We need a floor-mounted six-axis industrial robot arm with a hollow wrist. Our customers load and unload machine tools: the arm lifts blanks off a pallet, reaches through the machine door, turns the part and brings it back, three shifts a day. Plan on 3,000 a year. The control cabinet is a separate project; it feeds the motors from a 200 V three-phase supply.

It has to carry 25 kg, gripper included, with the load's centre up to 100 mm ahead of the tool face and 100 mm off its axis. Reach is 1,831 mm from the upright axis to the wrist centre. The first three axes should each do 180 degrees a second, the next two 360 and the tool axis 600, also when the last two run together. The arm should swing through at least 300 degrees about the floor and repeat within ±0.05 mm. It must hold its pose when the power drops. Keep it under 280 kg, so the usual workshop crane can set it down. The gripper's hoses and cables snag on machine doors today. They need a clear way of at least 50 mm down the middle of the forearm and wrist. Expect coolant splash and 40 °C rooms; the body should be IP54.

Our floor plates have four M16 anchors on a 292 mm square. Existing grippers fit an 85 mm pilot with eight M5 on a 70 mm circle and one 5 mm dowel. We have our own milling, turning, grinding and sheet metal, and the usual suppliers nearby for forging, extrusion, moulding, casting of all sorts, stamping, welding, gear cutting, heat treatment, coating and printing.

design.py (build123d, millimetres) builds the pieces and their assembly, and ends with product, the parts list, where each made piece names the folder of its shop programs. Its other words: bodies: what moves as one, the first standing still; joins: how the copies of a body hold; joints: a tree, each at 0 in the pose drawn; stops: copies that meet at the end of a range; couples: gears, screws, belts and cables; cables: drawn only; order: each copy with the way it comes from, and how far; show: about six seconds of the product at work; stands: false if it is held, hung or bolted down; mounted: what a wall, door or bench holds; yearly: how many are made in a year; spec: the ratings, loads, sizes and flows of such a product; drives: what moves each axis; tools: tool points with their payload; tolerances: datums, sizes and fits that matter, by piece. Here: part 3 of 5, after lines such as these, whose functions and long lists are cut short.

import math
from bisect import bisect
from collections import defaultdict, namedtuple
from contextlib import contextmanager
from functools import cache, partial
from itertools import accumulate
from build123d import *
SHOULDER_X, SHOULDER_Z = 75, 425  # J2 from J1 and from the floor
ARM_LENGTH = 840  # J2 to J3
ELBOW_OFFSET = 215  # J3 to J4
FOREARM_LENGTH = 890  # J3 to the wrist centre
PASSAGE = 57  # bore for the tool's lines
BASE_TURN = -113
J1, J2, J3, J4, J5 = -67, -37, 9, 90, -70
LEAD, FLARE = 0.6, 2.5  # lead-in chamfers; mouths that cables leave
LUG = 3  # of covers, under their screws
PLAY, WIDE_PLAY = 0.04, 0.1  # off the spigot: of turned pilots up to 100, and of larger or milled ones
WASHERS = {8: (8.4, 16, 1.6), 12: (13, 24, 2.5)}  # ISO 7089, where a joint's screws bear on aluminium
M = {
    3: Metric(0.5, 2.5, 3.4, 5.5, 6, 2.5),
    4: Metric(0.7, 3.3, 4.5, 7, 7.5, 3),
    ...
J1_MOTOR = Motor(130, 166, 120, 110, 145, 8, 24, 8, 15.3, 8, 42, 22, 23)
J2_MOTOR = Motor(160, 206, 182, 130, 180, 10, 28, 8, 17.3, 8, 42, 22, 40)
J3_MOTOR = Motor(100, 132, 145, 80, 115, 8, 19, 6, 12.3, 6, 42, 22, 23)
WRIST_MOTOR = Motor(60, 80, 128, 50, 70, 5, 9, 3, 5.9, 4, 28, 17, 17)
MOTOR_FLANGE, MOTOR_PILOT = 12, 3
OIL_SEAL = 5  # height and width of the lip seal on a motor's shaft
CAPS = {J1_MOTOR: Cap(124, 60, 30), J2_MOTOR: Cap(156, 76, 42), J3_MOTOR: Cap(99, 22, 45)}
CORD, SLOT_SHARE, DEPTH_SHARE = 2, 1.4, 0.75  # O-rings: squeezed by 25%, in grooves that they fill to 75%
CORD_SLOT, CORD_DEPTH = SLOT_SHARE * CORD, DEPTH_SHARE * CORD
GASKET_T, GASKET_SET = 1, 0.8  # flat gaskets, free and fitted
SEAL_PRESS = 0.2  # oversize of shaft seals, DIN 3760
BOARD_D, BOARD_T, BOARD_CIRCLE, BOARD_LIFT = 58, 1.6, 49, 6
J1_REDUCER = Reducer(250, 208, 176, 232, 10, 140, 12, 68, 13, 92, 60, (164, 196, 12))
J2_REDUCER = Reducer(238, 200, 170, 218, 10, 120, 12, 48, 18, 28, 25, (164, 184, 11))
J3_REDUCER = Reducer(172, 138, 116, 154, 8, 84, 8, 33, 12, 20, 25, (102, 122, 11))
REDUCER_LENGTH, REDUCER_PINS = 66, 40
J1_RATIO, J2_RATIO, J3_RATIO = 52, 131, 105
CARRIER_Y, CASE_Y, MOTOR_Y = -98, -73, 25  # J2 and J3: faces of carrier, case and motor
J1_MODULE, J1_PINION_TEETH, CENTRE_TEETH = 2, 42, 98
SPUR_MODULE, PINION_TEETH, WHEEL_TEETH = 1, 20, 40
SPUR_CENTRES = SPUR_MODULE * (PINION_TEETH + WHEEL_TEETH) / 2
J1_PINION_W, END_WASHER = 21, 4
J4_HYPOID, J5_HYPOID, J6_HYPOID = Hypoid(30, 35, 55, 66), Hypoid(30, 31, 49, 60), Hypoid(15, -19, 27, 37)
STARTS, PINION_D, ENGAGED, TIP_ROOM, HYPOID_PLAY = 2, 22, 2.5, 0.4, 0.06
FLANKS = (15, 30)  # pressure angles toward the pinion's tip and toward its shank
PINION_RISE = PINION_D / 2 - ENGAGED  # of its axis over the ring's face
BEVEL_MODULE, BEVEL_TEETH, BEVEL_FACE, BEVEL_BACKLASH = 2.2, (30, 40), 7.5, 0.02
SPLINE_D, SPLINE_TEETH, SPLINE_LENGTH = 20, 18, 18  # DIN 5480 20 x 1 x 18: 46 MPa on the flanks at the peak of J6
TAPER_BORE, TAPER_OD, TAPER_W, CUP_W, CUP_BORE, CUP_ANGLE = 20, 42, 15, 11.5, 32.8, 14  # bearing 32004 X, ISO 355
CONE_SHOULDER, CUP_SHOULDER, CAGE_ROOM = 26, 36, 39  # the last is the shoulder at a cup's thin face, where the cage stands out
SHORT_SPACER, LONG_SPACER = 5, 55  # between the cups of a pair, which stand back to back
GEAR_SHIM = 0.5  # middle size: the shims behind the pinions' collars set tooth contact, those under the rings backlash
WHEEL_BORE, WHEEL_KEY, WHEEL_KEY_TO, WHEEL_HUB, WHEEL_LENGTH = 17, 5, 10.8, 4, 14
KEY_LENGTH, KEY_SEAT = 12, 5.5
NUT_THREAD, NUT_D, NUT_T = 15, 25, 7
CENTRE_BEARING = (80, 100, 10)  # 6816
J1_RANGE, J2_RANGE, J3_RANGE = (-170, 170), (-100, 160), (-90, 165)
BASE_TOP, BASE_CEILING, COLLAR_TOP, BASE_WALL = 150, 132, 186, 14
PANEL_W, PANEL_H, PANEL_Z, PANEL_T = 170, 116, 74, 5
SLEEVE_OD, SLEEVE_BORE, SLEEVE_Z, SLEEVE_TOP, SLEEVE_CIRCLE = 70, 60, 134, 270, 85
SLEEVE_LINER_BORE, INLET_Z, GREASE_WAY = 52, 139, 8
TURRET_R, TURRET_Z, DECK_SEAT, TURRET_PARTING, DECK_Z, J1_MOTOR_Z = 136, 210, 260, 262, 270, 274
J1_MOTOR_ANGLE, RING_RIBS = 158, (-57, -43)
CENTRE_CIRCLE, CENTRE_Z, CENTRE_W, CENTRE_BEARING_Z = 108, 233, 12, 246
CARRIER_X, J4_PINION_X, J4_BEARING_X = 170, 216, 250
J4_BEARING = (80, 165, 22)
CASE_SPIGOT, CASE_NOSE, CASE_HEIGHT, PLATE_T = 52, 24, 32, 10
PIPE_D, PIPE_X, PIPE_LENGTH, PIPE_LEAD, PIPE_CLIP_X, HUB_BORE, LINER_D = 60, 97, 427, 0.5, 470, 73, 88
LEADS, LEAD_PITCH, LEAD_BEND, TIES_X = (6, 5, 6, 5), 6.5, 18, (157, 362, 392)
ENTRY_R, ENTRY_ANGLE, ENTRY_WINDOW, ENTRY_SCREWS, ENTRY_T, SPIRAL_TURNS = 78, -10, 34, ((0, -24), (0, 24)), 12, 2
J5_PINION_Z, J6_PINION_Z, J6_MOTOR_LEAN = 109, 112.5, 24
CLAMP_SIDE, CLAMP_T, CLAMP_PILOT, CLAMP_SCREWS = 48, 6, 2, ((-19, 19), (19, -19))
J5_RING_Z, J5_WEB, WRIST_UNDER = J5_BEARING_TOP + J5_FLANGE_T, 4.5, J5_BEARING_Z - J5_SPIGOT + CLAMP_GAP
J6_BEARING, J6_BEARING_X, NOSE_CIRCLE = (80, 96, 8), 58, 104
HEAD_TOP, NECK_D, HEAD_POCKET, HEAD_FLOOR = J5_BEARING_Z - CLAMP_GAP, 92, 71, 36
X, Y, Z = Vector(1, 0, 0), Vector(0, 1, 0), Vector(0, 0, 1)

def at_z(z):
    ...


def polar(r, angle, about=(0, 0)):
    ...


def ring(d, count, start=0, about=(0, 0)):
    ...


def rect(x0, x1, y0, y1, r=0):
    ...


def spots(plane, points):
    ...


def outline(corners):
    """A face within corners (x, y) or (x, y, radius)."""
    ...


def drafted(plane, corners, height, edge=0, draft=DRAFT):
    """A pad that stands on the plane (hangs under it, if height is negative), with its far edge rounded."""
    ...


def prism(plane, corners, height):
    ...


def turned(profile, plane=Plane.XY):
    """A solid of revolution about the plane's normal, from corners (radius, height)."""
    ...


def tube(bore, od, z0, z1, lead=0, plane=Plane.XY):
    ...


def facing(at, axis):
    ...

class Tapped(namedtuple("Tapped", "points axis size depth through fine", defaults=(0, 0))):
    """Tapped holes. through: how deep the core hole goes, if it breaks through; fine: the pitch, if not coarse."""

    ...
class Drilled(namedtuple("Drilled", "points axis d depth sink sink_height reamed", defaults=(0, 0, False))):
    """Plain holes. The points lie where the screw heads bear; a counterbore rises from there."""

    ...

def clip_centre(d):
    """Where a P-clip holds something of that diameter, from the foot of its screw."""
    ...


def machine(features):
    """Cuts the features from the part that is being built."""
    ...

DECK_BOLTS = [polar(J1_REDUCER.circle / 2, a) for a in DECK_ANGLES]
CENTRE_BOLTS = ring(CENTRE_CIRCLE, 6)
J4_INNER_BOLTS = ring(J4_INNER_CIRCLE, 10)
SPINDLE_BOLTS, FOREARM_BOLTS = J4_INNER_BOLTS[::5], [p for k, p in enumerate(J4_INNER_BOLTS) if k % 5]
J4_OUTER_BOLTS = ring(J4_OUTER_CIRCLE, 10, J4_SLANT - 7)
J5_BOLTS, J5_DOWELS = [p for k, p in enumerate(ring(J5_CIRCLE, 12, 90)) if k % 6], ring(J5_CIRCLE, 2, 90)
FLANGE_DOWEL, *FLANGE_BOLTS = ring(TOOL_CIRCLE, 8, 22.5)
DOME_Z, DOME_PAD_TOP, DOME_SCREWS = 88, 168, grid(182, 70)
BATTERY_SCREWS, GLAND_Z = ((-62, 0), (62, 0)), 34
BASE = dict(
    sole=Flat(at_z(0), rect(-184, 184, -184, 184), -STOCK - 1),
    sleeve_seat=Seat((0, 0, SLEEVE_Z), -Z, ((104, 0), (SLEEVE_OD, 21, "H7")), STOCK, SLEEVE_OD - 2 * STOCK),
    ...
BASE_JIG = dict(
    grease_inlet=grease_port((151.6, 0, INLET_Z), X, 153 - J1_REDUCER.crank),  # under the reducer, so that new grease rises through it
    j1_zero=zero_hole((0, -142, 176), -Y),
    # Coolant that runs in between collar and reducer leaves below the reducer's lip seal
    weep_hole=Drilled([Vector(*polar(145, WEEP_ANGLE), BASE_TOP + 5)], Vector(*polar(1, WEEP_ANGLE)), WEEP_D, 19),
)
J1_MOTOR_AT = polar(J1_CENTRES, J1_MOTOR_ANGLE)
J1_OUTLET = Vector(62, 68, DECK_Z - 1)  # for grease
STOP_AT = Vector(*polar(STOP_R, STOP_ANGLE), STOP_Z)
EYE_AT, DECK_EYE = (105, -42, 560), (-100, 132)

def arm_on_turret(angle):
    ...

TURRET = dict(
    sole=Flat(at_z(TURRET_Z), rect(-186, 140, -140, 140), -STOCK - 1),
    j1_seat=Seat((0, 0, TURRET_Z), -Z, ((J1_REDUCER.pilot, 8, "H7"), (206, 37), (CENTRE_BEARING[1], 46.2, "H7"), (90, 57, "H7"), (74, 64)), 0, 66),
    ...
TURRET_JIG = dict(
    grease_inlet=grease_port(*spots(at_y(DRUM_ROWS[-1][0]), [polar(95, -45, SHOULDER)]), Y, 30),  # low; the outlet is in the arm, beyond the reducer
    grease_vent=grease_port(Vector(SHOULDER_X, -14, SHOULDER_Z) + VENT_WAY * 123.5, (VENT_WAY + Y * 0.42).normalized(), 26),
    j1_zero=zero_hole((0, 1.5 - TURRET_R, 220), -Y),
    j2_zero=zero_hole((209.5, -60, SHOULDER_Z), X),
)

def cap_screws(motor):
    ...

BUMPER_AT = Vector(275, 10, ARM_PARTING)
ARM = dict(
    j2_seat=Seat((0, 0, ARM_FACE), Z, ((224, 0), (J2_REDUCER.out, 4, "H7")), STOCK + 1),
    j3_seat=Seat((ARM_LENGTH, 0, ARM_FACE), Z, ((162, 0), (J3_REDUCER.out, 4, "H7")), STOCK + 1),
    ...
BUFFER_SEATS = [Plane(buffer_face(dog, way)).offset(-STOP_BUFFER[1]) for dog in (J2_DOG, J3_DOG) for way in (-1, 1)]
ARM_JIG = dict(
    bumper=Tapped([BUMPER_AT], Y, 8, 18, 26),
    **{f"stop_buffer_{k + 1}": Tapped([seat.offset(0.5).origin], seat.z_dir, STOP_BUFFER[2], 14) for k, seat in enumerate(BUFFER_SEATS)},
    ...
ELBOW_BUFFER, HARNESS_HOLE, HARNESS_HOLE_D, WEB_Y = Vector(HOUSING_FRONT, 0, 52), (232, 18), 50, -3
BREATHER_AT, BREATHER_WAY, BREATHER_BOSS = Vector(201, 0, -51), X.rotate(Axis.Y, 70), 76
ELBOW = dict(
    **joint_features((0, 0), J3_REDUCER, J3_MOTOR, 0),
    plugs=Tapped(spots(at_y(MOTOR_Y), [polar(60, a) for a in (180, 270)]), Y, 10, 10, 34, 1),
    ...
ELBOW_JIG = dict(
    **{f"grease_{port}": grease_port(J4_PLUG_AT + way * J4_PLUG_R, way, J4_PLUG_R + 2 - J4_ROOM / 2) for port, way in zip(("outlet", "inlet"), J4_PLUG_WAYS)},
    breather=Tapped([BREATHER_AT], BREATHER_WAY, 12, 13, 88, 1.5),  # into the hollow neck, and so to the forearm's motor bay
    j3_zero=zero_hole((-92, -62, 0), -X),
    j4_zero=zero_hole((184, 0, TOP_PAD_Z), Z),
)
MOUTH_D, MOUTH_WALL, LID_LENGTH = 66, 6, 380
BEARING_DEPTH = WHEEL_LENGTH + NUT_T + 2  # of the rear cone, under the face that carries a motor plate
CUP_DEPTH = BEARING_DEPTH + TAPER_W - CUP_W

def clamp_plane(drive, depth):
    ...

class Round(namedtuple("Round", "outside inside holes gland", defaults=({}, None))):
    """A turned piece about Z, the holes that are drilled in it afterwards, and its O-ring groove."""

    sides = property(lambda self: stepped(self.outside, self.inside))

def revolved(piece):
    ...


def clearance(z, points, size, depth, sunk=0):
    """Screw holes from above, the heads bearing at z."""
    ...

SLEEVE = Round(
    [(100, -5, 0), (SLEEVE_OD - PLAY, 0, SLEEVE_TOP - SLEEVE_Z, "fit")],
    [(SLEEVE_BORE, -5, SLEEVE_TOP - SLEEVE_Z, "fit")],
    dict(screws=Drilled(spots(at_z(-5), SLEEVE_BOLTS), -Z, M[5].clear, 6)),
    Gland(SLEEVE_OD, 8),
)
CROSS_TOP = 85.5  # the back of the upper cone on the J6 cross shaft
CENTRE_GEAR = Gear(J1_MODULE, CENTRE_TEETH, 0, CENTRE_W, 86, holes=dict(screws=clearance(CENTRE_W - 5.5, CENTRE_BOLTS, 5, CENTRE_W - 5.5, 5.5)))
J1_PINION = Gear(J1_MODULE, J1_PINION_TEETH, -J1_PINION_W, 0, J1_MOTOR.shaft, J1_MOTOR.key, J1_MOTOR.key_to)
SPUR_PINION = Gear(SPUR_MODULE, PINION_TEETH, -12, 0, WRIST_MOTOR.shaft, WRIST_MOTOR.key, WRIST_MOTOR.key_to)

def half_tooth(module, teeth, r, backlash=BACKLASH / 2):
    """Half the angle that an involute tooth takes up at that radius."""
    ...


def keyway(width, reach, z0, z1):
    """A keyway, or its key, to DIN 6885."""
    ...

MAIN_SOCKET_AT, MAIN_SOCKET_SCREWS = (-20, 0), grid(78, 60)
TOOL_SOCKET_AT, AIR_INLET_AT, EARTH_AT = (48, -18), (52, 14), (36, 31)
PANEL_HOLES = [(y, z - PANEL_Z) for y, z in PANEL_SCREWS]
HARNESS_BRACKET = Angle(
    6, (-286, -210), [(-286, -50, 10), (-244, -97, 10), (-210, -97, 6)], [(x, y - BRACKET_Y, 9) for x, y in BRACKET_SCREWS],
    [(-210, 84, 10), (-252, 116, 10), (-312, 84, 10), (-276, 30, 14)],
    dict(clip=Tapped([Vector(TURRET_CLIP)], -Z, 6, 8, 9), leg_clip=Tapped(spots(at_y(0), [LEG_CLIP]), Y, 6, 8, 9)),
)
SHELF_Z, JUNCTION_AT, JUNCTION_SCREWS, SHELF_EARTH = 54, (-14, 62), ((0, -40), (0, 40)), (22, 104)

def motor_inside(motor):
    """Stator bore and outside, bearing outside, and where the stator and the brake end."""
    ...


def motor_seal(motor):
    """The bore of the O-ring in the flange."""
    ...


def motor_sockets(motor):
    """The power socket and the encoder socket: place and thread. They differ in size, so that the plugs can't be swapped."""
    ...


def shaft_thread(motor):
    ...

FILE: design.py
def make_motor_rotor(motor):
    """With its key, and the encoder's magnet on the tail."""
    bore, _, _, end, brake = motor_inside(motor)
    with BuildPart() as rotor:
        add(tube(0, motor.shaft - 0.01, -motor.shaft_length, 0, LEAD))
        add([tube(0, motor.shaft + 6, -motor.seat, brake + 12), tube(0, motor.shaft + 10, 14, 22), tube(0, bore - 1.5, 21, end - 6), tube(0, 8, brake, motor.length + 3)])
        add(keyway(motor.key - 0.02, motor.key_to - 0.2, 1 - motor.shaft_length, -motor.seat - 1))
        machine(shaft_thread(motor))
    return rotor.part


def make_wrist_encoder():
    return turned([(26, 0), (25, 18, 4), (0, 18), (0, 6), (23.5, 6), (24, 0)])


def make_motor_plug(d):
    """A keyed, angled plug with a coupling nut; the cable leaves along x."""
    with BuildPart() as plug:
        add([tube(0, d + 5, 0, 11, 1), tube(0, d + 2, 10, d + 13, 2)])
        add(tube(0, d - 2, 0, d + 2, 1, Plane((0, 0, 11 + d / 2), z_dir=X)))
        add(tube(0, d, 0, 8.5), mode=Mode.SUBTRACT)
    return plug.part


# ---------------------------------------------------------------- bought: cycloidal reducers
# z = 0 is the carrier's face, the motor lies at +z. Discs and cranks ride with the carrier
DISC_Z, DISC_T, THROW, PLANET_Z = (23.5, 36.5), 12, 1, 68
MAIN_BEARING_Z, LOWER_BEARING_Z = (11, 51), 12


def pin_circle(reducer):
    return reducer.pilot / 2 - 8


def case_holes(reducer):
    if reducer is J1_REDUCER:
        return dict(bolts=Tapped(spots(at_z(reducer.flange), DECK_BOLTS), Z, reducer.screw, 24))
    sunk = reducer.screw + 1
    return dict(bolts=Drilled(spots(at_z(6 + sunk), ring(reducer.circle, 12, 15)), -Z, M[reducer.screw].clear, 20 - sunk, M[reducer.screw].head + 1, sunk))


def carrier_holes(reducer):
    return dict(bolts=Tapped(spots(at_z(0), ring(reducer.out_circle, 12, 15)), -Z, reducer.out_screw, 20, 20.5))


def make_reducer_case(reducer):
    r = pin_circle(reducer)
    with BuildPart() as case:
        add([tube(2 * r, reducer.od, 6, reducer.flange, LEAD), tube(2 * r, reducer.pilot - WIDE_PLAY, 8, reducer.flange + 6, LEAD), tube(2 * r, reducer.pilot - 4, 8, REDUCER_LENGTH)])
        with BuildSketch(at_z(23)):
            with PolarLocations(r, REDUCER_PINS):
                Circle(3)
        extrude(amount=26)
        add([tube(0, reducer.bearing[1], *span) for span in ((0, 23), (MAIN_BEARING_Z[1], REDUCER_LENGTH))], mode=Mode.SUBTRACT)
        add(tube(reducer.pilot - 2 * CORD_DEPTH, reducer.od, reducer.flange + 3 - CORD_SLOT / 2, reducer.flange + 3 + CORD_SLOT / 2), mode=Mode.SUBTRACT)
        machine(case_holes(reducer))
    return case.part


def make_reducer_carrier(reducer):
    neck = reducer.bearing[0]
    with BuildPart() as carrier:
        add([tube(0, reducer.out - WIDE_PLAY, 0, 11, LEAD), tube(0, neck, 10, 22.5), tube(reducer.sun + 2, neck, 50, REDUCER_LENGTH)])
        with BuildSketch(at_z(22)):
            with PolarLocations(reducer.crank, 3, 60):
                Circle(reducer.eye - 2)
        extrude(amount=29)
        with BuildSketch(at_z(14)):
            with PolarLocations(reducer.crank, 3):
                Circle(6.05)
        extrude(amount=REDUCER_LENGTH, mode=Mode.SUBTRACT)
        if reducer is J1_REDUCER:
            add([tube(0, 74, 0, 14), tube(0, 94, LOWER_BEARING_Z - 1, 23), tube(0, CENTRE_BEARING[1], LOWER_BEARING_Z, 23)], mode=Mode.SUBTRACT)
        add(tube(0, GREASE_WAY, 0, 23, plane=Plane((reducer.crank * (reducer is J1_REDUCER), 0, 0))), mode=Mode.SUBTRACT)
        machine(carrier_holes(reducer))
    return carrier.part


def make_lobed_disc(reducer):
    tip, lobes = pin_circle(reducer) - 3.2 - THROW, REDUCER_PINS - 1
    wave = [polar(tip - THROW * (1 - math.sin(k * math.pi / 2)), 90 * k / lobes) for k in range(4 * lobes + 1)]
    with BuildPart() as disc:
        with BuildSketch():
            add(Face(Wire([Edge.make_three_point_arc(*wave[k:k + 3]) for k in range(0, 4 * lobes, 2)])))
            Circle(reducer.sun / 2 + 3, mode=Mode.SUBTRACT)
            with PolarLocations(reducer.crank, 6):
                Circle(reducer.eye, mode=Mode.SUBTRACT)
        extrude(amount=DISC_T)
    return disc.part


def toothed(d, z0, z1):
    """The teeth of a gear inside a bought unit"""
    teeth = round(d / 1.5)
    corners = [polar(d / 2 - deep, (k + share) * 360 / teeth) for k in range(teeth) for deep, share in ((0, -0.12), (0, 0.12), (2.5, 0.5))]
    return prism(at_z(z0), corners, z1 - z0)


def make_crankshaft(reducer):
    with BuildPart() as crank:
        add(tube(0, 12, 14, PLANET_Z + 1))
        add([tube(0, 2 * reducer.eye - 0.1, z, z + DISC_T, plane=Plane((way * THROW, 0, 0))) for z, way in zip(DISC_Z, (1, -1))])
        add(toothed(2 * reducer.crank - reducer.sun - 0.4, PLANET_Z, PLANET_Z + 8))
    return crank.part


def make_main_bearing(reducer):
    bore, od, w = reducer.bearing
    a, b = bore / 2, od / 2 - 0.05
    return turned([(a, 0), (a + 3, 0), (a + 3, 1), (b - 3, 1), (b - 3, 0), (b, 0), (b, w), (b - 3, w), (b - 3, w - 1), (a + 3, w - 1), (a + 3, w), (a, w)])


def make_reducer_seal(reducer):
    od = reducer.bearing[1]
    return make_shaft_seal(reducer.out - 0.13 * (od - reducer.out), od, 4, 0)


INPUT_SHOULDER = MOTOR_Y - CARRIER_Y - J2_MOTOR.seat


def make_input_gear(reducer, motor):
    with BuildPart() as gear:
        add([toothed(reducer.sun, PLANET_Z - 1, 78), tube(0, motor.shaft + 14, 78, INPUT_SHOULDER, LEAD)])
        add([tube(0, motor.shaft, 80, INPUT_SHOULDER), keyway(motor.key, motor.key_to, 80, INPUT_SHOULDER)], mode=Mode.SUBTRACT)
        add(tube(0, M[motor.end_screw].clear, 60, 81), mode=Mode.SUBTRACT)
    return gear.part


GEAR_SEAT, UPPER_BEARING_Z = CENTRE_Z - BASE_TOP, CENTRE_BEARING_Z - BASE_TOP
CENTRE_SHAFT = Round(  # it runs in one ball bearing in the carrier and one in the turret
    [
        (CENTRE_BEARING[0] - 0.01, LOWER_BEARING_Z, 22, "fit"), (CENTRE_GEAR.bore, 22, PLANET_Z - 1), (J1_REDUCER.sun, PLANET_Z - 1, 77), (CENTRE_CIRCLE + 12, 77, GEAR_SEAT),
        (CENTRE_GEAR.bore - PLAY, GEAR_SEAT, UPPER_BEARING_Z, "fit"), (CENTRE_BEARING[0] - 0.01, UPPER_BEARING_Z, UPPER_BEARING_Z + 9, "fit"),
    ],
    [(73, LOWER_BEARING_Z, UPPER_BEARING_Z + 9)],
    dict(screws=Tapped(spots(at_z(GEAR_SEAT), CENTRE_BOLTS), Z, 5, 6.5, 7)),
)


def make_centre_shaft():
    return revolved(CENTRE_SHAFT)


# ---------------------------------------------------------------- bought: lapped gear sets, cut to drawing by a gear maker
def hypoid_lead(gears):
    """How far the pinion's teeth advance in one turn."""
    mesh = math.sqrt(((gears.inner + gears.outer) / 2) ** 2 - gears.offset ** 2)
    return 2 * math.pi * abs(gears.offset) / (gears.ratio - 2 * mesh / (PINION_D - ENGAGED))


def hypoid_flank(gears, side, r):
    """Where a flank of the pinion's tooth lies along the axis, at radius r; side is -1 toward the tip and 1 toward the shank."""
    return side * (hypoid_lead(gears) / STARTS / 4 + ((PINION_D - ENGAGED) / 2 - r) * math.tan(math.radians(FLANKS[side > 0])))


def hypoid_gap(gears):
    """The room that a tooth of the pinion sweeps in the ring. The ring's face is z = 0; the pinion comes from -X."""
    offset, advance = abs(gears.offset), hypoid_lead(gears) / (2 * math.pi)

    def flank(side, r, z):
        angles, below = [], PINION_RISE - max(z, -ENGAGED)
        reach = min(math.sqrt((PINION_D / 2 + 1) ** 2 - below ** 2), r - offset - 1)
        for across in (reach * k / 20 for k in range(-20, 21)):
            angle = math.asin((offset + across) / r)
            tooth = advance * math.atan2(across, below) + hypoid_flank(gears, side, math.hypot(across, below)) + side * HYPOID_PLAY / 2
            angles.append(math.degrees(angle + (r * math.cos(angle) - tooth) / (advance * gears.ratio)))
        return Vector(*polar(r, 180 - math.copysign(min(angles) if side > 0 else max(angles), gears.offset)), z)

    radii, sections = (gears.inner - 0.3, (gears.inner + gears.outer) / 2, gears.outer + 0.3), []
    for z in (0.1, -ENGAGED / 2, -ENGAGED - TIP_ROOM):
        near, far = ([flank(side, r, z) for r in radii] for side in (-1, 1))
        sections.append(Wire([Edge.make_three_point_arc(*near), Edge.make_line(near[2], far[2]), Edge.make_three_point_arc(*far[::-1]), Edge.make_line(far[0], near[0])]))
    return Solid.make_loft(sections, True)


def ring_gear(gears, hub, under, web, face, features={}):
    """hub: its corners, from the web's top round to the rim's underside. under, web and face are heights."""
    gap, teeth = Pos(0, 0, face) * hypoid_gap(gears), STARTS * gears.ratio
    with BuildPart() as gear:
        add(turned([*hub, (gears.outer, under), (gears.outer, face), (gears.inner, face), (gears.inner, web)]))
        add([Rot(0, 0, 360 * k / teeth) * gap for k in range(teeth)], mode=Mode.SUBTRACT)
        machine(features)
    return gear.part

def spline(z0, z1, play=0):
    """The splined seat of the J6 ring gear, or the hole for it; straight flanks"""
    tip, root = SPLINE_D / 2 - 0.1 + play, SPLINE_D / 2 - 1.1 + play
    corners = [polar(r, (k + share) * 360 / SPLINE_TEETH) for k in range(SPLINE_TEETH) for r, share in ((root, -0.34), (tip, -0.16), (tip, 0.16), (root, 0.34))]
    return prism(at_z(z0), corners, z1 - z0)


J4_RING = dict(screws=clearance(11, FOREARM_BOLTS, 5, 11), spindle_screws=Tapped(spots(at_z(GEAR_SHIM), SPINDLE_BOLTS), -Z, 5, 11 - GEAR_SHIM, 11))
J5_RING = dict(screws=clearance(J5_WEB, J5_BOLTS, 5, J5_WEB), dowels=Drilled(spots(at_z(J5_WEB - 1), J5_DOWELS), -Z, 3, 1, 5, J5_WEB))  # a lip shuts each dowel in
J6_RING_Z = CROSS_TOP + GEAR_SHIM


def make_j4_ring_gear():
    return ring_gear(J4_HYPOID, [(40, 11), (40, GEAR_SHIM), (57, GEAR_SHIM), (57, 2)], 2, 11, J4_BEARING_X - J4_PINION_X - PINION_RISE, J4_RING)


def make_j5_ring_gear():
    hub = [(45.5, 8), (45.5, J5_WEB), (HEAD_POCKET / 2, J5_WEB), (HEAD_POCKET / 2, GEAR_SHIM)]
    return ring_gear(J5_HYPOID, hub, GEAR_SHIM, 8, J5_PINION_Z - PINION_RISE - J5_RING_Z, J5_RING)


def make_j6_ring_gear():
    hub = [(15, 14), (15, SPLINE_LENGTH), (8, SPLINE_LENGTH), (8, 0), (15, 0), (15, 7), (35.5, 7), (35.5, 12.3)]  # the step clears the screws of the J5 ring
    return ring_gear(J6_HYPOID, hub, 12.3, 14, J6_PINION_Z - PINION_RISE - J6_RING_Z).cut(spline(0, SPLINE_LENGTH, 0.01))


def pair_length(spacer_length):
    """Over two bearings and the shim behind the shaft's collar."""
    return 2 * TAPER_W + spacer_length + GEAR_SHIM


def shaft_tail(spacer_length, seat, hub):
    """From the collar back: journal, the wheel's seat and the nut's thread. z = 0 is the back of the rear cone."""
    collar, journal, thread, end = -pair_length(spacer_length), TAPER_BORE / 2 - 0.005, NUT_THREAD / 2, hub + NUT_T + 0.5
    profile = [(CONE_SHOULDER / 2, collar - 3), (CONE_SHOULDER / 2, collar), (journal, collar), (journal, -1), (journal - 0.5, -0.5)]
    return profile + [(seat / 2 - 0.01, -0.5), (seat / 2 - 0.01, hub - 1), (thread, hub - 0.5), (thread, end - 0.5), (thread - 0.5, end), (0, end)]


KEY_PLANE = Plane((KEY_SEAT, 0, KEY_LENGTH / 2 + 0.3), x_dir=Z, z_dir=X)


def make_hypoid_pinion(gears, spacer_length, reach):
    """reach: from the back of the rear cone to the ring's axis. x points at the ring's face."""
    lead, tip = hypoid_lead(gears), PINION_D / 2
    root, pitch = tip - ENGAGED - TIP_ROOM, lead / STARTS
    start, end = (round(math.sqrt(r * r - gears.offset ** 2)) + more - reach for r, more in ((gears.inner, -2), (gears.outer, 5)))
    first = pitch * math.floor((start + reach) / pitch - 3) - reach
    gap = [(r, first + hypoid_flank(gears, 1, r)) for r in (root, tip + 0.2)] + [(r, first + pitch + hypoid_flank(gears, -1, r)) for r in (tip + 0.2, root)]
    turn = Solid.sweep(Plane.XZ * outline(gap), Edge.make_helix(lead, lead, tip, (0, 0, first), lefthand=gears.offset > 0), is_frenet=True)
    with BuildPart() as pinion:
        add(Rot(0, 0, 40) * tube(0, PINION_D, start, end))
        for k in range(math.ceil((end - first) / pitch)):
            add(Pos(0, 0, k * pitch) * turn, mode=Mode.SUBTRACT)
        add(turned([(0, end - 1), (root - 0.1, end - 1), (root - 0.1, end + 0.2), (tip, end + 1), (tip, -pair_length(spacer_length) - 3), *shaft_tail(spacer_length, WHEEL_BORE, WHEEL_LENGTH)]))
        with BuildSketch(KEY_PLANE):
            SlotOverall(KEY_LENGTH, WHEEL_KEY)
        extrude(amount=WHEEL_KEY, mode=Mode.SUBTRACT)
    return pinion.part


def bevel(teeth, mate):
    """The corners of a bevel gear's rim, from the toe to the heel, and its tooth gaps. The cones' apex is the origin."""
    cone, outer = math.atan2(teeth, mate), BEVEL_MODULE * math.hypot(teeth, mate) / 2
    along = Vector(math.sin(cone), 0, math.cos(cone))
    heel, toe = Plane(along * outer, x_dir=Y.cross(along), z_dir=along), 1 - BEVEL_FACE / outer
    rim = [heel.from_local_coords((high * BEVEL_MODULE, 0)) * share for share, high in ((toe, -1.5), (toe, 1), (1, 1), (1, -1.5))]
    virtual = teeth / math.cos(cone)
    pitch = BEVEL_MODULE * virtual / 2
    radii = [pitch + high * BEVEL_MODULE for high in (-1.25, 0, 1.2)]
    flanks = [spots(heel, [polar(r, way * (180 / virtual - half_tooth(BEVEL_MODULE, virtual, r, BEVEL_BACKLASH)), (-pitch, 0)) for r in radii[::way]]) for way in (1, -1)]
    sections = []
    for share in (toe - 0.02, 1.02):
        a, b = ([p * share for p in flank] for flank in flanks)
        sections.append(Wire([Edge.make_three_point_arc(*a), Edge.make_line(a[2], b[0]), Edge.make_three_point_arc(*b), Edge.make_line(b[2], a[0])]))
    gap = Solid.make_loft(sections, True)
    return [(p.X, p.Z) for p in rim], [Rot(0, 0, 360 * k / teeth) * gap for k in range(teeth)]


def make_cross_shaft():
    rim, gaps = bevel(*BEVEL_TEETH)
    tail = [(r, CROSS_TOP + z) for r, z in shaft_tail(SHORT_SPACER, SPLINE_D - 2.4, GEAR_SHIM + SPLINE_LENGTH)]
    with BuildPart() as shaft:
        add(turned([(0, rim[0][1]), *rim, (rim[-1][0] - 1, tail[0][1]), *tail]))
        add(gaps, mode=Mode.SUBTRACT)
        add(spline(CROSS_TOP - 0.5, J6_RING_Z + SPLINE_LENGTH - 1))
    return shaft.part


BEVEL_FRONT = at_z(J6_BEARING_X + 3)
BEVEL_RING = dict(screws=Tapped(spots(BEVEL_FRONT, FLANGE_BOLTS), Z, 4, 11), dowel=Drilled(spots(BEVEL_FRONT, [FLANGE_DOWEL]), Z, 5, 9))


def make_bevel_ring():
    x, r = J6_BEARING_X, PASSAGE / 2
    rim, gaps = bevel(*BEVEL_TEETH[::-1])
    with BuildPart() as gear:
        add(turned([(r, 16), (30, 16), (30.5, 17), (30.5, rim[0][1]), *rim, (42.5, 42), (42.5, x), (39.995, x), (39.995, x + 3), (r, x + 3)]))
        add([Rot(0, 0, 180 / BEVEL_TEETH[1]) * gap for gap in gaps], mode=Mode.SUBTRACT)
        machine(BEVEL_RING)
    return gear.part


# ---------------------------------------------------------------- bought: bearings, seals and small parts
J4_OUTER_RING = dict(screws=clearance(16.6, J4_OUTER_BOLTS, 5, 17, 5.4))
J4_INNER_RING = dict(screws=clearance(J4_BEARING[2], J4_INNER_BOLTS, 5, J4_BEARING[2]))


def make_roller_ring(size, outer, features={}):
    """A ring of a crossed roller bearing; the row of rollers is a ridge on the inner one."""
    bore, od, w = size
    p, h = (bore + od) / 4 + (0.05 if outer else -0.05), 0.28 * w
    rim, lead = (od / 2, -0.5) if outer else (bore / 2, 0.5)
    with BuildPart() as race:
        add(turned([(p, 0), (rim + lead, 0), (rim, 0.5), (rim, w - 0.5), (rim + lead, w), (p, w), (p, w / 2 + h), (p + h, w / 2), (p, w / 2 - h)]))
        machine(features)
    return race.part


def make_ball_ring(outer):
    """A ring of a bearing 6816; the row of balls is a ridge on the inner one."""
    bore, od, w = CENTRE_BEARING
    land, pitch = 0.15 * (od - bore), (bore + od) / 4
    with BuildPart() as race:
        add(tube(od - 2 * land, od, 0, w, 0.4) if outer else tube(bore, bore + 2 * land, 0, w, 0.4))
        with Locations((0, 0, w / 2)):
            Torus(pitch, 2.8 + 0.03 * outer, mode=Mode.SUBTRACT if outer else Mode.ADD)
    return race.part


def make_taper_ring(outer):
    """The cup, with its back at z = 0, or the cone with its row of rollers."""
    a, b = TAPER_BORE / 2, TAPER_OD / 2

    def race(z, less=0):
        return (CUP_BORE / 2 + z * math.tan(math.radians(CUP_ANGLE)) - less, z)

    if outer:
        return turned([race(0), (b, 0, LEAD), (b, CUP_W), race(CUP_W)])
    return turned([(a, 0), race(0, 3.4), race(1, 3.4), race(1, 0.03), race(11, 0.03), race(12.5, 2.5), race(12.5, 4), (15.5, TAPER_W), (a, TAPER_W, LEAD)])


def make_o_ring(bore, cord=CORD):
    return Torus((bore + cord) / 2, cord / 2)


def make_washer(bore, od, t):
    return tube(bore, od, 0, t)


def make_key():
    with BuildPart() as key:
        with BuildSketch():
            SlotOverall(KEY_LENGTH - 0.1, WHEEL_KEY - 0.02)
        extrude(amount=WHEEL_KEY)
    return key.part


def make_dowel(d, length):
    return tube(0, d, 0, length, LEAD)


def make_shaft_seal(bore, od, w, press=SEAL_PRESS):
    """The open side, with the spring, lies at +z."""
    a, b, t = bore / 2, (od + press) / 2, (od - bore) / 8
    return turned([(a + t, 0), (b, 0), (b, w), (b - t, w), (b - t, t), (a + 1.8 * t, t), (a + 1.2 * t, 0.8 * w), (a, 0.8 * w), (a, 0.6 * w)])


@cache
def make_screw(size, length):
    """ISO 4762."""
    r, head = size / 2, M[size].head / 2
    with BuildPart() as screw:
        add(turned([(0, -length), (0.85 * r, -length), (r, 0.15 * r - length), (r, 0), (head, 0), (head, 0.9 * size), (head - 0.1 * size, size), (0, size)]))
        with BuildSketch(at_z(size)):
            RegularPolygon(M[size].key / 2, 6, major_radius=False)
        extrude(amount=-0.55 * size, mode=Mode.SUBTRACT)
    return screw.part


def make_lock_nut():
    """A self-locking slotted bearing nut."""
    with BuildPart() as nut:
        with BuildSketch():
            Circle(NUT_D / 2)
            Circle(NUT_THREAD / 2, mode=Mode.SUBTRACT)
            with PolarLocations(NUT_D / 2, 4):
                Rectangle(4, 4, mode=Mode.SUBTRACT)
        extrude(amount=NUT_T)
    return nut.part


def make_grease_plug():
    with BuildPart() as plug:
        add([tube(0, 10, -8, 1, LEAD), tube(0, 14, 0, 3, 0.3)])
        with BuildSketch(at_z(3)):
            RegularPolygon(2.5, 6, major_radius=False)
        extrude(amount=-5, mode=Mode.SUBTRACT)
    return plug.part


def make_taper_plug():
    with BuildPart() as plug:
        add(tube(0, 10, -8, 0, LEAD))
        with BuildSketch():
            RegularPolygon(2.5, 6, major_radius=False)
        extrude(amount=-4, mode=Mode.SUBTRACT)
    return plug.part


def make_eye_bolt():
    """DIN 580 M10."""
    with BuildPart() as bolt:
        add(turned([(0, -17), (4, -17), (5, -16), (5, 0), (12.5, 0), (12.5, 3.6), (3, 8), (0, 8)]))
        with Locations(Location((0, 0, 23), (90, 0, 0))):
            Torus(17.5, 5)
    return bolt.part


def make_buffer(d, height, size):
    end = 1 - 2 * size
    return turned([(0, end), (size / 2, end), (size / 2, 0), (d / 2, 0), (d / 2, height, d / 8), (0, height)])


HARNESS_D, TRUNK_D = 34, 42  # the sleeve to the elbow; all the leads through J1


def make_p_clip(d):
    """Its screw stands at the origin; the harness runs along x."""
    _, reach, rise = centre = clip_centre(d)
    with BuildPart() as clip:
        add(prism(at_z(0), rect(-10, 10, -10, reach, 3), 2))
        add(tube(d, 2 * rise - 1, -10, 10, plane=facing(centre, X)))
        add(tube(0, M[6].clear, 0, 2), mode=Mode.SUBTRACT)
    return clip.part


def make_grommet():
    """The pipe stretches it, and so squeezes it in the mouth."""
    a, b = PIPE_D / 2 - 0.5, MOUTH_D / 2
    return turned([(a, -11, 1), (b + 3, -11, 1), (b + 3, -MOUTH_WALL - 2), (b, -MOUTH_WALL - 2), (b, 0), (b + 3, 0), (b + 3, 5, 2), (a, 5, 2)])


def make_cable_tie(width=4.8, t=1.3, spread=19):
    """Round the pipe and the four leads on top of it, with its head underneath."""
    r, crest = PIPE_D / 2, PIPE_D / 2 + max(LEADS)
    leaves = spread + math.degrees(math.acos(r / crest))
    with BuildPart() as tie:
        with BuildSketch():
            for grown, mode in ((t, Mode.ADD), (0, Mode.SUBTRACT)):
                with BuildLine():
                    over = CenterArc((0, 0), crest + grown, 90 - spread, 2 * spread)
                    under = CenterArc((0, 0), r + grown, 90 + leaves, 360 - 2 * leaves)
                    Line(over @ 1, under @ 0)
                    Line(under @ 1, over @ 0)
                make_face(mode=mode)
            with Locations((0, -r - 3)):
                Rectangle(7, 5)
        extrude(amount=width / 2, both=True)
    return tie.part


def lead_offset(k):
    return (k - (len(LEADS) - 1) / 2) * LEAD_PITCH


def make_cable_entry():
    """A frame in two halves, whose slit inserts grip and seal the leads; drawn as one"""
    with BuildPart() as entry:
        with BuildSketch():
            RectangleRounded(ENTRY_WINDOW + 8, ENTRY_WINDOW + 26, 5)
            with Locations(*ENTRY_SCREWS):
                Circle(M[4].clear / 2, mode=Mode.SUBTRACT)
            for k, d in enumerate(LEADS):
                with Locations((0, lead_offset(k))):
                    Circle(d / 2, mode=Mode.SUBTRACT)
        extrude(amount=ENTRY_T)
    return entry.part


def make_harness_bush():
    a, b, t = HARNESS_D / 2, HARNESS_HOLE_D / 2, MOTOR_Y - WEB_Y
    return turned([(a, -t - 3, 1), (b + 2, -t - 3, 1), (b + 2, -t), (b, -t), (b, 0), (b + 4, 0), (b + 4, 5, 2), (a, 5, 2)])


LUG_T, LUG_MOUTH = 1.7, (15.75, 0, 2.4)


def make_ring_terminal():
    with BuildPart() as lug:
        extrude(outline(rect(-4.25, 9, -4.25, 4.25, 4)), LUG_T)
        add(tube(3.1, 4.7, -8.5, 0, plane=facing(LUG_MOUTH, X)))
        add(tube(0, 5.3, 0, LUG_T), mode=Mode.SUBTRACT)
    return lug.part


INSERTS = [(x, y) for x in (-20, 0, 20) for y in (-12.5, 12.5)]


def make_socket_insert():
    """It stays crimped to its leads and clips out of the socket's frame: 29 over the corners."""
    return prism(at_z(-14), rect(-9, 9, -11.5, 11.5, 1.5), 36)


def make_main_socket():
    with BuildPart() as socket:
        with BuildSketch():
            RectangleRounded(90, 72, 5)
            with Locations(*MAIN_SOCKET_SCREWS):
                Circle(M[4].clear / 2, mode=Mode.SUBTRACT)
        extrude(amount=4)
        add([prism(at_z(4), rect(-34, 34, -29, 29, 7), 24), prism(at_z(0), rect(-32, 32, -26, 26, 4), -14)])
        add([prism(at_z(14), rect(-31, 31, -26, 26, 3), 14), *(Pos(*p) * make_socket_insert() for p in INSERTS)], mode=Mode.SUBTRACT)
        add([tube(0, 6, 29, 34, 1, facing((x, 0, 18), Y * way)) for x in (-18, 18) for way in (-1, 1)])  # latch pegs
        add(tube(45, 51, -24, -14))  # cable clamp
    return socket.part


def make_tool_socket():
    return turned([(0, -16), (10, -16), (10, 0), (14, 0), (14, 6), (16, 6), (16, 26, 3), (0, 26)])


def make_air_inlet():
    return turned([(3, -16), (6, -16), (6, 0), (9, 0), (9, 6), (7, 6), (7, 18, 1), (3, 18)])


def make_cable_gland():
    return turned([(3, -8), (6, -8), (6, 0), (8.4, 0), (8.4, 3.5), (6, 3.5), (6, 5.5), (8.4, 5.5), (8.4, 22, 4), (3, 22)])


def make_breather():
    with BuildPart() as breather:
        with BuildSketch():
            RegularPolygon(9.5, 6, major_radius=False)
        extrude(amount=4)
        add(turned([(0, -10), (6, -10), (6, 4), (9, 4), (9, 14, 3), (0, 14)]))
        add(tube(0, 6, -10, 8), mode=Mode.SUBTRACT)
    return breather.part


def make_battery_box():
    with BuildPart() as box:
        with BuildSketch():
            RectangleRounded(138, 22, 8)
            with Locations(*BATTERY_SCREWS):
                Circle(M[5].clear / 2, mode=Mode.SUBTRACT)
        extrude(amount=3)
        add(drafted(at_z(0), rect(-56, 56, -34, 30, 6), 33, 4, 1))
    return box.part


def make_junction_box():
    """The plug between main harness and wrist harness, with the air and tool outlets."""
    with BuildPart() as box:
        with BuildSketch():
            RectangleRounded(30, 94, 8)
            with Locations(*JUNCTION_SCREWS):
                Circle(M[5].clear / 2, mode=Mode.SUBTRACT)
        extrude(amount=5)
        add([drafted(at_z(0), rect(-27, 27, -32, 32, 8), 24, 3), tube(0, 48, 20, 32, 2)])
    return box.part


# ---------------------------------------------------------------- the links in the pose
IN_BASE = Rot(0, 0, BASE_TURN)
IN_TURRET = IN_BASE * Rot(0, 0, J1)
AT_SHOULDER = IN_TURRET * Pos(SHOULDER_X, 0, SHOULDER_Z)
IN_ARM = IN_TURRET * arm_on_turret(J2)
IN_ELBOW = AT_SHOULDER * Rot(0, J2, 0) * Pos(0, 0, ARM_LENGTH) * Rot(0, -J2 - J3, 0)
IN_FOREARM = IN_ELBOW * Pos(0, 0, ELBOW_OFFSET) * Rot(90 - J4, 0, 0)
IN_WRIST = IN_FOREARM * Pos(FOREARM_LENGTH, 0, 0)
IN_HEAD = IN_WRIST * Rot(0, 0, J5)
OVER = Rot(180, 0, 0)

# ---------------------------------------------------------------- where each copy stands, in the order of assembly
PLACES, BODIES, ORDER, JOINS, JOINTS, COUPLES, STOPS = defaultdict(list), defaultdict(list), [], [], [], [], []
BENCHES = [ORDER]


def up(z, at=(0, 0)):
    return Pos(*at, z)


def frame(at, z_dir, x_dir=X):
    return Plane(Vector(at), x_dir=x_dir, z_dir=z_dir).location


def point(place, at=(0, 0, 0)):
    return [round(v, 4) for v in (place * Pos(at)).position]


def heading(place, way=Z):
    return [round(v, 7) for v in ((place * Pos(way)).position - place.position).normalized()]


def moves(place, *ways):
    return [[v * way.length for v in heading(place, way)] for way in ways]


def copy_of(body, name, place):
    PLACES[name].append(place)
    BODIES[body].append(copy := f"{name}-{len(PLACES[name])}")
    return copy


def step(copies, place, travel):
    """They come from the place's +z side, or from its -z side if travel is negative."""
    way = {"from": heading(place, Z * travel), "travel": abs(travel)} if BENCHES[-1] else {}
    BENCHES[-1].append({"put": copies, **way})


def put(body, name, place, travel=40, pressed_into=None):
    step([copy := copy_of(body, name, place)], place, travel)
    if pressed_into:
        JOINS.append([copy, pressed_into, "press"])
    return copy


def screw(body, size, length, place, points=((0, 0),)):
    step([copy_of(body, f"Screw M{size}x{length}", place * up(0, p)) for p in points], place, length + 5)


def bolt(body, length, place, features, name="screws", washers=False):
    """Screws in the clearance holes of the piece that stands at the place."""
    holes = features[name]
    size = next(size for size, metric in M.items() if metric.clear == holes.d)
    seats = [place * facing(p, holes.axis).location for p in holes.points]
    if washers:
        step([copy_of(body, f"Plain washer M{size}", seat) for seat in seats], seats[0], length)
        seats = [seat * up(WASHERS[size][2]) for seat in seats]
    step([copy_of(body, f"Screw M{size}x{length}", seat) for seat in seats], seats[0], length + 5)


def o_ring(body, place, gland, travel):
    put(body, "O-ring {:g}x{:g}".format(*gland.size), place * up(gland.z), travel)


def cover(body, name, gasket, seam, size, length, points):
    put(body, gasket, seam)
    put(body, name, seam * up(GASKET_SET))
    screw(body, size, length, seam * up(GASKET_SET + LUG), points)


def dowel(body, d, length, place, points, holder):
    step(pins := [copy_of(body, f"Dowel {d}x{length}", place * up(0, p)) for p in points], place, length + 5)
    JOINS.extend([pin, holder, "press"] for pin in pins)


@contextmanager
def bench(name, place, travel):
    """What is built aside and then put in as one."""
    BENCHES.append(steps := [])
    yield
    BENCHES.pop()
    BENCHES[-1].append({"group": name, "steps": steps})
    step([f"@{name}"], place, travel)


def hinge(name, on, moves, place, way=Z, **more):
    JOINTS.append({"name": name, "type": "hinge", "on": on, "moves": moves, "at": point(place), "axis": heading(place, way), **more})


def geared(name, on, place, drive, ratio, between, **more):
    """A shaft that is a body of its own and follows the joint "drive"."""
    hinge(name, on, name, place)
    COUPLES.append({"follows": name, "drive": drive, "ratio": ratio, "between": between, **more})


Servo = namedtuple("Servo", "body motor place stator rotor plugs")
SERVOS = {}


def servo(axis, body, motor, place, shaft):
    """A motor as it is bought; shaft: the rotor's place, with its key along x."""
    kind = f"{axis} motor" if motor in CAPS else "Wrist motor"
    parts = [copy_of(body, f"{kind} {part}", place) for part in ("stator", "case", "brake")]
    parts += [copy_of(body, f"{kind} bearing", place * up(z)) for z in (4, motor_inside(motor)[4])]
    parts.append(copy_of(body, f"{kind} seal", place * up(OIL_SEAL - MOTOR_PILOT) * OVER))
    parts += [] if motor in CAPS else [copy_of(body, f"{kind} encoder", place * up(motor.length))]
    parts.append(copy_of(f"{axis} rotor", f"{kind} rotor", shaft))
    step(parts, place, 40)
    put(body, f"O-ring {motor_seal(motor)}x{CORD}", place * up(CORD_DEPTH / 2), -60)
    SERVOS[axis] = Servo(body, motor, place, parts[0], parts[-1], [])


def fasten_servo(axis, length):
    body, motor, place, *_ = SERVOS[axis]
    screw(body, motor.screw, length, place * up(MOTOR_FLANGE), ring(motor.circle, 4, 45))
    if motor in CAPS:
        put(body, "Encoder board", place * up(motor.length + BOARD_LIFT))
        screw(body, 3, 6, place * up(motor.length + BOARD_LIFT + BOARD_T), ring(BOARD_CIRCLE, 3, 60))
        cover(body, f"{axis} encoder cap", f"{axis} cap gasket", place * up(motor.length), 4, 10, cap_screws(motor))


def plug_servo(axis, turn):
    body, motor, place, *_, plugs = SERVOS[axis]
    for socket, d in motor_sockets(motor):
        plug = place * socket.location * Rot(0, 0, turn)
        put(body, f"Motor plug M{d}", plug, 12)
        plugs.append((body, plug, (d + 2, 0, 11 + d / 2), -X))


def reducer_unit(axis, reducer, case_body, case, body, carrier):
    kind = f"{axis} reducer"
    parts = [copy_of(case_body, f"{kind} case", case), *(copy_of(case_body, f"{kind} {part}", case * up(z)) for part, z in (("seal", 6.5), ("O-ring", reducer.flange + 3)))]
    parts += [copy_of(body, f"{kind} carrier", carrier), *(copy_of(body, f"{kind} bearing", carrier * up(z)) for z in MAIN_BEARING_Z)]
    parts += [copy_of(body, f"{kind} disc", carrier * up(z, (way * THROW, 0))) for z, way in zip(DISC_Z, (1, -1))]
    parts += [copy_of(body, f"{kind} crank", carrier * up(0, p)) for p in ring(2 * reducer.crank, 3)]
    return parts


def bearing(name, outer_body, outer, inner_body, inner, travel):
    step([copy_of(outer_body, f"{name} outer ring", outer), copy_of(inner_body, f"{name} inner ring", inner)], inner, travel)


def taper_bearing(body, shaft, place, travel):
    """The back of its cup lies at the place."""
    bearing("Bearing 32004", body, place, shaft, place, travel)


def front_bearing(body, shaft, place, spacer_name, length):
    """Shim, bearing and spacer go over a shaft's tail, up to its collar; the rear cone will end at the place."""
    put(shaft, "Shaft shim", place * up(-pair_length(length)), length + 60)
    taper_bearing(body, shaft, place * up(-length - TAPER_W) * OVER, -length - 60)
    put(shaft, spacer_name, place * up(-length - TAPER_W), length + 45)


def taper_plugs(body, place, features):
    for name, port in features.items():
        if name.startswith("grease"):
            put(body, "Taper plug", place * facing(port.points[0], port.axis).location * up(-3), 15)


def earth_lug(body, place):
    put(body, "Ring terminal", place)
    put(body, "Spring washer", place * up(LUG_T))
    screw(body, 5, 8, place * up(LUG_T + 1.2))


def build_base():
    put("base", "Base", IN_BASE)
    seat, case = IN_BASE * up(BASE_TOP), IN_TURRET * up(BASE_TOP)
    toward_motor = IN_TURRET * Rot(0, 0, J1_MOTOR_ANGLE)
    centre = copy_of("J1 centre gear", "J1 reducer input gear", toward_motor * up(BASE_TOP))
    lower = [copy_of(body, f"J1 reducer input bearing {side} ring", seat * up(LOWER_BEARING_Z)) for body, side in (("base", "outer"), ("J1 centre gear", "inner"))]
    step([*reducer_unit("J1", J1_REDUCER, "turret", case, "base", seat), centre, *lower], seat, 60)
    taper_plugs("base", IN_BASE, BASE_JIG)
    under = IN_BASE * up(SLEEVE_Z)
    bolt("base", 30, IN_BASE, BASE, "carrier_screws")
    wheel = put("J1 centre gear", "Centre gear", toward_motor * up(CENTRE_Z))
    bolt("J1 centre gear", 12, toward_motor * up(CENTRE_Z), CENTRE_GEAR.holes)
    bearing("Bearing 6816", "turret", IN_TURRET * up(CENTRE_BEARING_Z), "J1 centre gear", IN_TURRET * up(CENTRE_BEARING_Z), 20)
    with bench("turret", IN_TURRET, 70):
        turret = put("turret", "Turret", IN_TURRET)
        put("turret", "Shaft seal 70", IN_TURRET * up(TURRET_Z + 57) * OVER, 70, turret)
        with bench("J1 stop", stop := IN_TURRET * Pos(STOP_AT) * OVER, 70):
            JOINS.append([put("turret", "J1 stop pin", stop), turret, "press"])
            buffer = put("turret", "Stop sleeve", stop, -100)
        taper_plugs("turret", IN_TURRET, TURRET_JIG)
    bolt("turret", 70, IN_TURRET, TURRET, "deck_screws")
    for at in (EYE_AT, (*DECK_EYE, J1_MOTOR_Z)):
        put("turret", "Eye bolt", IN_TURRET * Pos(at), 25)
    with bench("sleeve", under, -280):
        sleeve = put("base", "Cable sleeve", under)
        put("base", "Sleeve liner", under, 150, sleeve)
        o_ring("base", under, SLEEVE.gland, 145)
    bolt("base", 12, under, SLEEVE.holes)
    put("turret", "Grease plug", IN_TURRET * Pos(J1_OUTLET), 12)
    earth_lug("base", CASTING_LUG)

    motor = IN_TURRET * up(J1_MOTOR_Z, J1_MOTOR_AT) * Rot(0, 0, 180)
    shaft = motor * Rot(0, 0, J1_MOTOR_ANGLE + 180 / J1_PINION_TEETH)
    with bench("J1 drive", motor, 60):
        servo("J1", "turret", J1_MOTOR, motor, shaft)
        pinion = put("J1 rotor", "J1 pinion", shaft * up(-J1_MOTOR.seat), -30)
        put("J1 rotor", "Washer M8", end := shaft * up(J1_PINION.z0 - J1_MOTOR.seat) * OVER)
        screw("J1 rotor", 8, 20, end * up(END_WASHER))
    fasten_servo("J1", 22)
    put("turret", "Harness bracket", STAND, 170)
    screw("turret", 8, 16, STAND * up(HARNESS_BRACKET.t), [hole[:2] for hole in HARNESS_BRACKET.foot_holes])
    plug_servo("J1", -90)
    hinge("J1", "base", "turret", seat, range=[end - J1 for end in J1_RANGE])
    STOPS.extend({"joint": "J1", "at": end - J1, "between": [buffer, "Base-1"]} for end in J1_RANGE)
    geared("J1 centre gear", "turret", case, "J1", J1_RATIO, [centre, "J1 reducer carrier-1"], unit=True)
    geared("J1 rotor", "turret", motor, "J1 centre gear", -CENTRE_TEETH / J1_PINION_TEETH, [pinion, wheel])


def build_connectors():
    put("base", "Connector gasket", PANEL_AT * up(-GASKET_SET - PANEL_T))
    with bench("connector plate", PANEL_AT, 40):
        put("base", "Connector plate", PANEL_AT * up(-PANEL_T))
        earth_lug("base", BASE_LUG)
    screw("base", 5, 16, PANEL_AT, PANEL_HOLES)
    socket = PANEL_AT * up(0, MAIN_SOCKET_AT)
    step([copy_of("base", "Main socket", socket), *(copy_of("base", "Socket insert", socket * up(0, p)) for p in INSERTS)], socket, 40)
    screw("base", 4, 8, PANEL_AT * up(4, MAIN_SOCKET_AT), MAIN_SOCKET_SCREWS)
    put("base", "Tool socket", PANEL_AT * up(0, TOOL_SOCKET_AT))
    put("base", "Air inlet", PANEL_AT * up(0, AIR_INLET_AT))
    put("base", "Battery box", DOME_AT)
    screw("base", 5, 12, DOME_AT * up(LUG), BATTERY_SCREWS)
    put("base", "Cable gland", DOME_AT * up(0, (0, GLAND_Z - DOME_Z)))
    cover("base", "Battery cover", "Battery gasket", DOME_AT, 5, 12, DOME_SCREWS)


def coaxial_drive(axis, body, reducer, motor, place, turn, length):
    """The motor of J2 or J3 with the reducer's input gear on its shaft."""
    turned_place = place * Rot(0, 0, turn)
    flange = turned_place * up(MOTOR_Y - CARRIER_Y)
    with bench(f"{axis} drive", place, 80):
        servo(axis, body, motor, flange, flange)
        put(f"{axis} rotor", f"{axis} reducer input gear", turned_place, -30)
        screw(f"{axis} rotor", motor.end_screw, length, turned_place * up(PLANET_Z - 1) * OVER)
    fasten_servo(axis, length)
    plug_servo(axis, -90)

def build_arm():
    shoulder, elbow = AT_SHOULDER * frame(Y * CARRIER_Y, Y), IN_ELBOW * frame(Y * CARRIER_Y, Y)
    step(reducer_unit("J2", J2_REDUCER, "turret", shoulder, "lower arm", IN_ARM * up(CARRIER_Y)), shoulder, -70)
    bolt("turret", 25, shoulder, case_holes(J2_REDUCER), "bolts")
    coaxial_drive("J2", "turret", J2_REDUCER, J2_MOTOR, shoulder, 45, 30)
    with bench("lower arm", IN_ARM, -40):
        put("lower arm", "Lower arm", IN_ARM)
        buffers = [put("lower arm", "Stop buffer", IN_ARM * seat.location, 15) for seat in BUFFER_SEATS]
    bolt("lower arm", 40, IN_ARM, ARM, "j2_screws", washers=True)
    put("lower arm", "Arm buffer", IN_ARM * frame(BUMPER_AT, Y), 20)
    with bench("elbow", elbow, 40):
        put("elbow", "Elbow housing", IN_ELBOW)
        step(reducer_unit("J3", J3_REDUCER, "elbow", elbow, "lower arm", IN_ARM * up(CARRIER_Y, (ARM_LENGTH, 0))), elbow, -70)
        bolt("elbow", 25, elbow, case_holes(J3_REDUCER), "bolts")
    bolt("lower arm", 40, IN_ARM, ARM, "j3_screws", washers=True)
    step([copy_of("elbow", "Grease plug", IN_ELBOW * frame(p, Y)) for p in ELBOW["plugs"].points], elbow, 12)
    taper_plugs("lower arm", IN_ARM, ARM_JIG)
    taper_plugs("elbow", IN_ELBOW, ELBOW_JIG)
    put("elbow", "Breather", IN_ELBOW * facing(BREATHER_AT, BREATHER_WAY).location, 15)
    coaxial_drive("J3", "elbow", J3_REDUCER, J3_MOTOR, elbow, 0, 25)
    # The controller stops each axis short of its buffers, ends J4 to J6, and keeps the arm off the base and the battery cover.
    hinge("J2", "turret", "lower arm", shoulder, range=[end - J2 for end in J2_RANGE])
    hinge("J3", "lower arm", "elbow", elbow, -Z, range=[end - J2 - J3 for end in J3_RANGE])
    STOPS.extend({"joint": "J2", "at": end - J2, "between": [buffer, "Turret-1"]} for end, buffer in zip(J2_RANGE, buffers[:2]))
    STOPS.extend({"joint": "J3", "at": end - J2 - J3, "between": [buffer, "Elbow housing-1"]} for end, buffer in zip(J3_RANGE, buffers[2:]))
    geared("J2 rotor", "turret", shoulder, "J2", J2_RATIO, ["J2 reducer input gear-1", "J2 reducer crank-1"], unit=True)
    geared("J3 rotor", "elbow", elbow, "J3", J3_RATIO, ["J3 reducer input gear-1", "J3 reducer crank-1"], unit=True)


def in_mesh(gears, ring_place, drive):
    """How far a hypoid pinion stands turned from its drive's x, with the ring at that place."""
    seen = ring_place.inverse() * drive
    x, y, _ = heading(seen, -Z)
    toward_x, toward_y, _ = heading(seen.inverse(), -Z)
    return math.degrees(math.atan2(toward_y, toward_x) - gears.ratio * math.atan2(y, x))


def spur_wheel(shaft, place):
    """Its nut draws cones and spacer up against the collar."""
    BENCHES[-1].append({"put": [copy_of(shaft, "Wheel key", place * KEY_PLANE.location)], "path": moves(place, X * 5, Z * 40)})
    wheel = put(shaft, "Spur wheel", place)
    put(shaft, "Lock nut M15", place * up(WHEEL_LENGTH))
    return wheel


def wrist_pinion(axis, gears, plane, spin):
    """The pinion of J5 or J6 is wound into its ring with both bearings on it; then the cups are clamped."""
    place, shaft = IN_WRIST * plane.location * up(-BEARING_DEPTH) * Rot(0, 0, spin), f"{axis} pinion"
    with bench(shaft, place, 180):
        pinion = put(shaft, f"{axis} hypoid pinion", place)
        front_bearing("forearm", shaft, place, "Long spacer", LONG_SPACER)
        put("forearm", "Long outer spacer", place * up(-LONG_SPACER - TAPER_W), LONG_SPACER + 45)
        taper_bearing("forearm", shaft, place * up(-TAPER_W), 45)
    BENCHES[-1][-1] = {"put": [f"@{shaft}"], "path": moves(place, Z * 24, Z * 156), "lead": math.copysign(hypoid_lead(gears), -gears.offset), "at": point(place)}
    put("forearm", "Pinion clamp", clamp := IN_WRIST * clamp_plane(plane, CUP_DEPTH + CLAMP_PILOT).location)
    screw("forearm", 5, 16, clamp * up(CLAMP_T), CLAMP_SCREWS)
    return pinion, spur_wheel(shaft, place)


def spur_motor(axis, body, drive, place, spin):
    shaft = drive * up(PLATE_T, (SPUR_CENTRES, 0)) * Rot(0, 0, (180 - spin * WHEEL_TEETH) / PINION_TEETH)
    with bench(f"{axis} motor", place, 45):
        servo(axis, body, WRIST_MOTOR, place, shaft)
        pinion = put(f"{axis} rotor", "Spur pinion", shaft * up(-WRIST_MOTOR.seat), -20)
        put(f"{axis} rotor", "Washer M4", end := shaft * up(SPUR_PINION.z0 - WRIST_MOTOR.seat) * OVER)
        screw(f"{axis} rotor", 4, 10, end * up(2.5))
    fasten_servo(axis, 20)
    return pinion


def hypoid_train(axis, body, drive, joint, ratio, ring_copy, pinion, wheel, spur):
    geared(f"{axis} pinion", body, drive, joint, ratio, [pinion, ring_copy])
    geared(f"{axis} rotor", body, drive * up(0, (SPUR_CENTRES, 0)), f"{axis} pinion", -WHEEL_TEETH / PINION_TEETH, [spur, wheel])
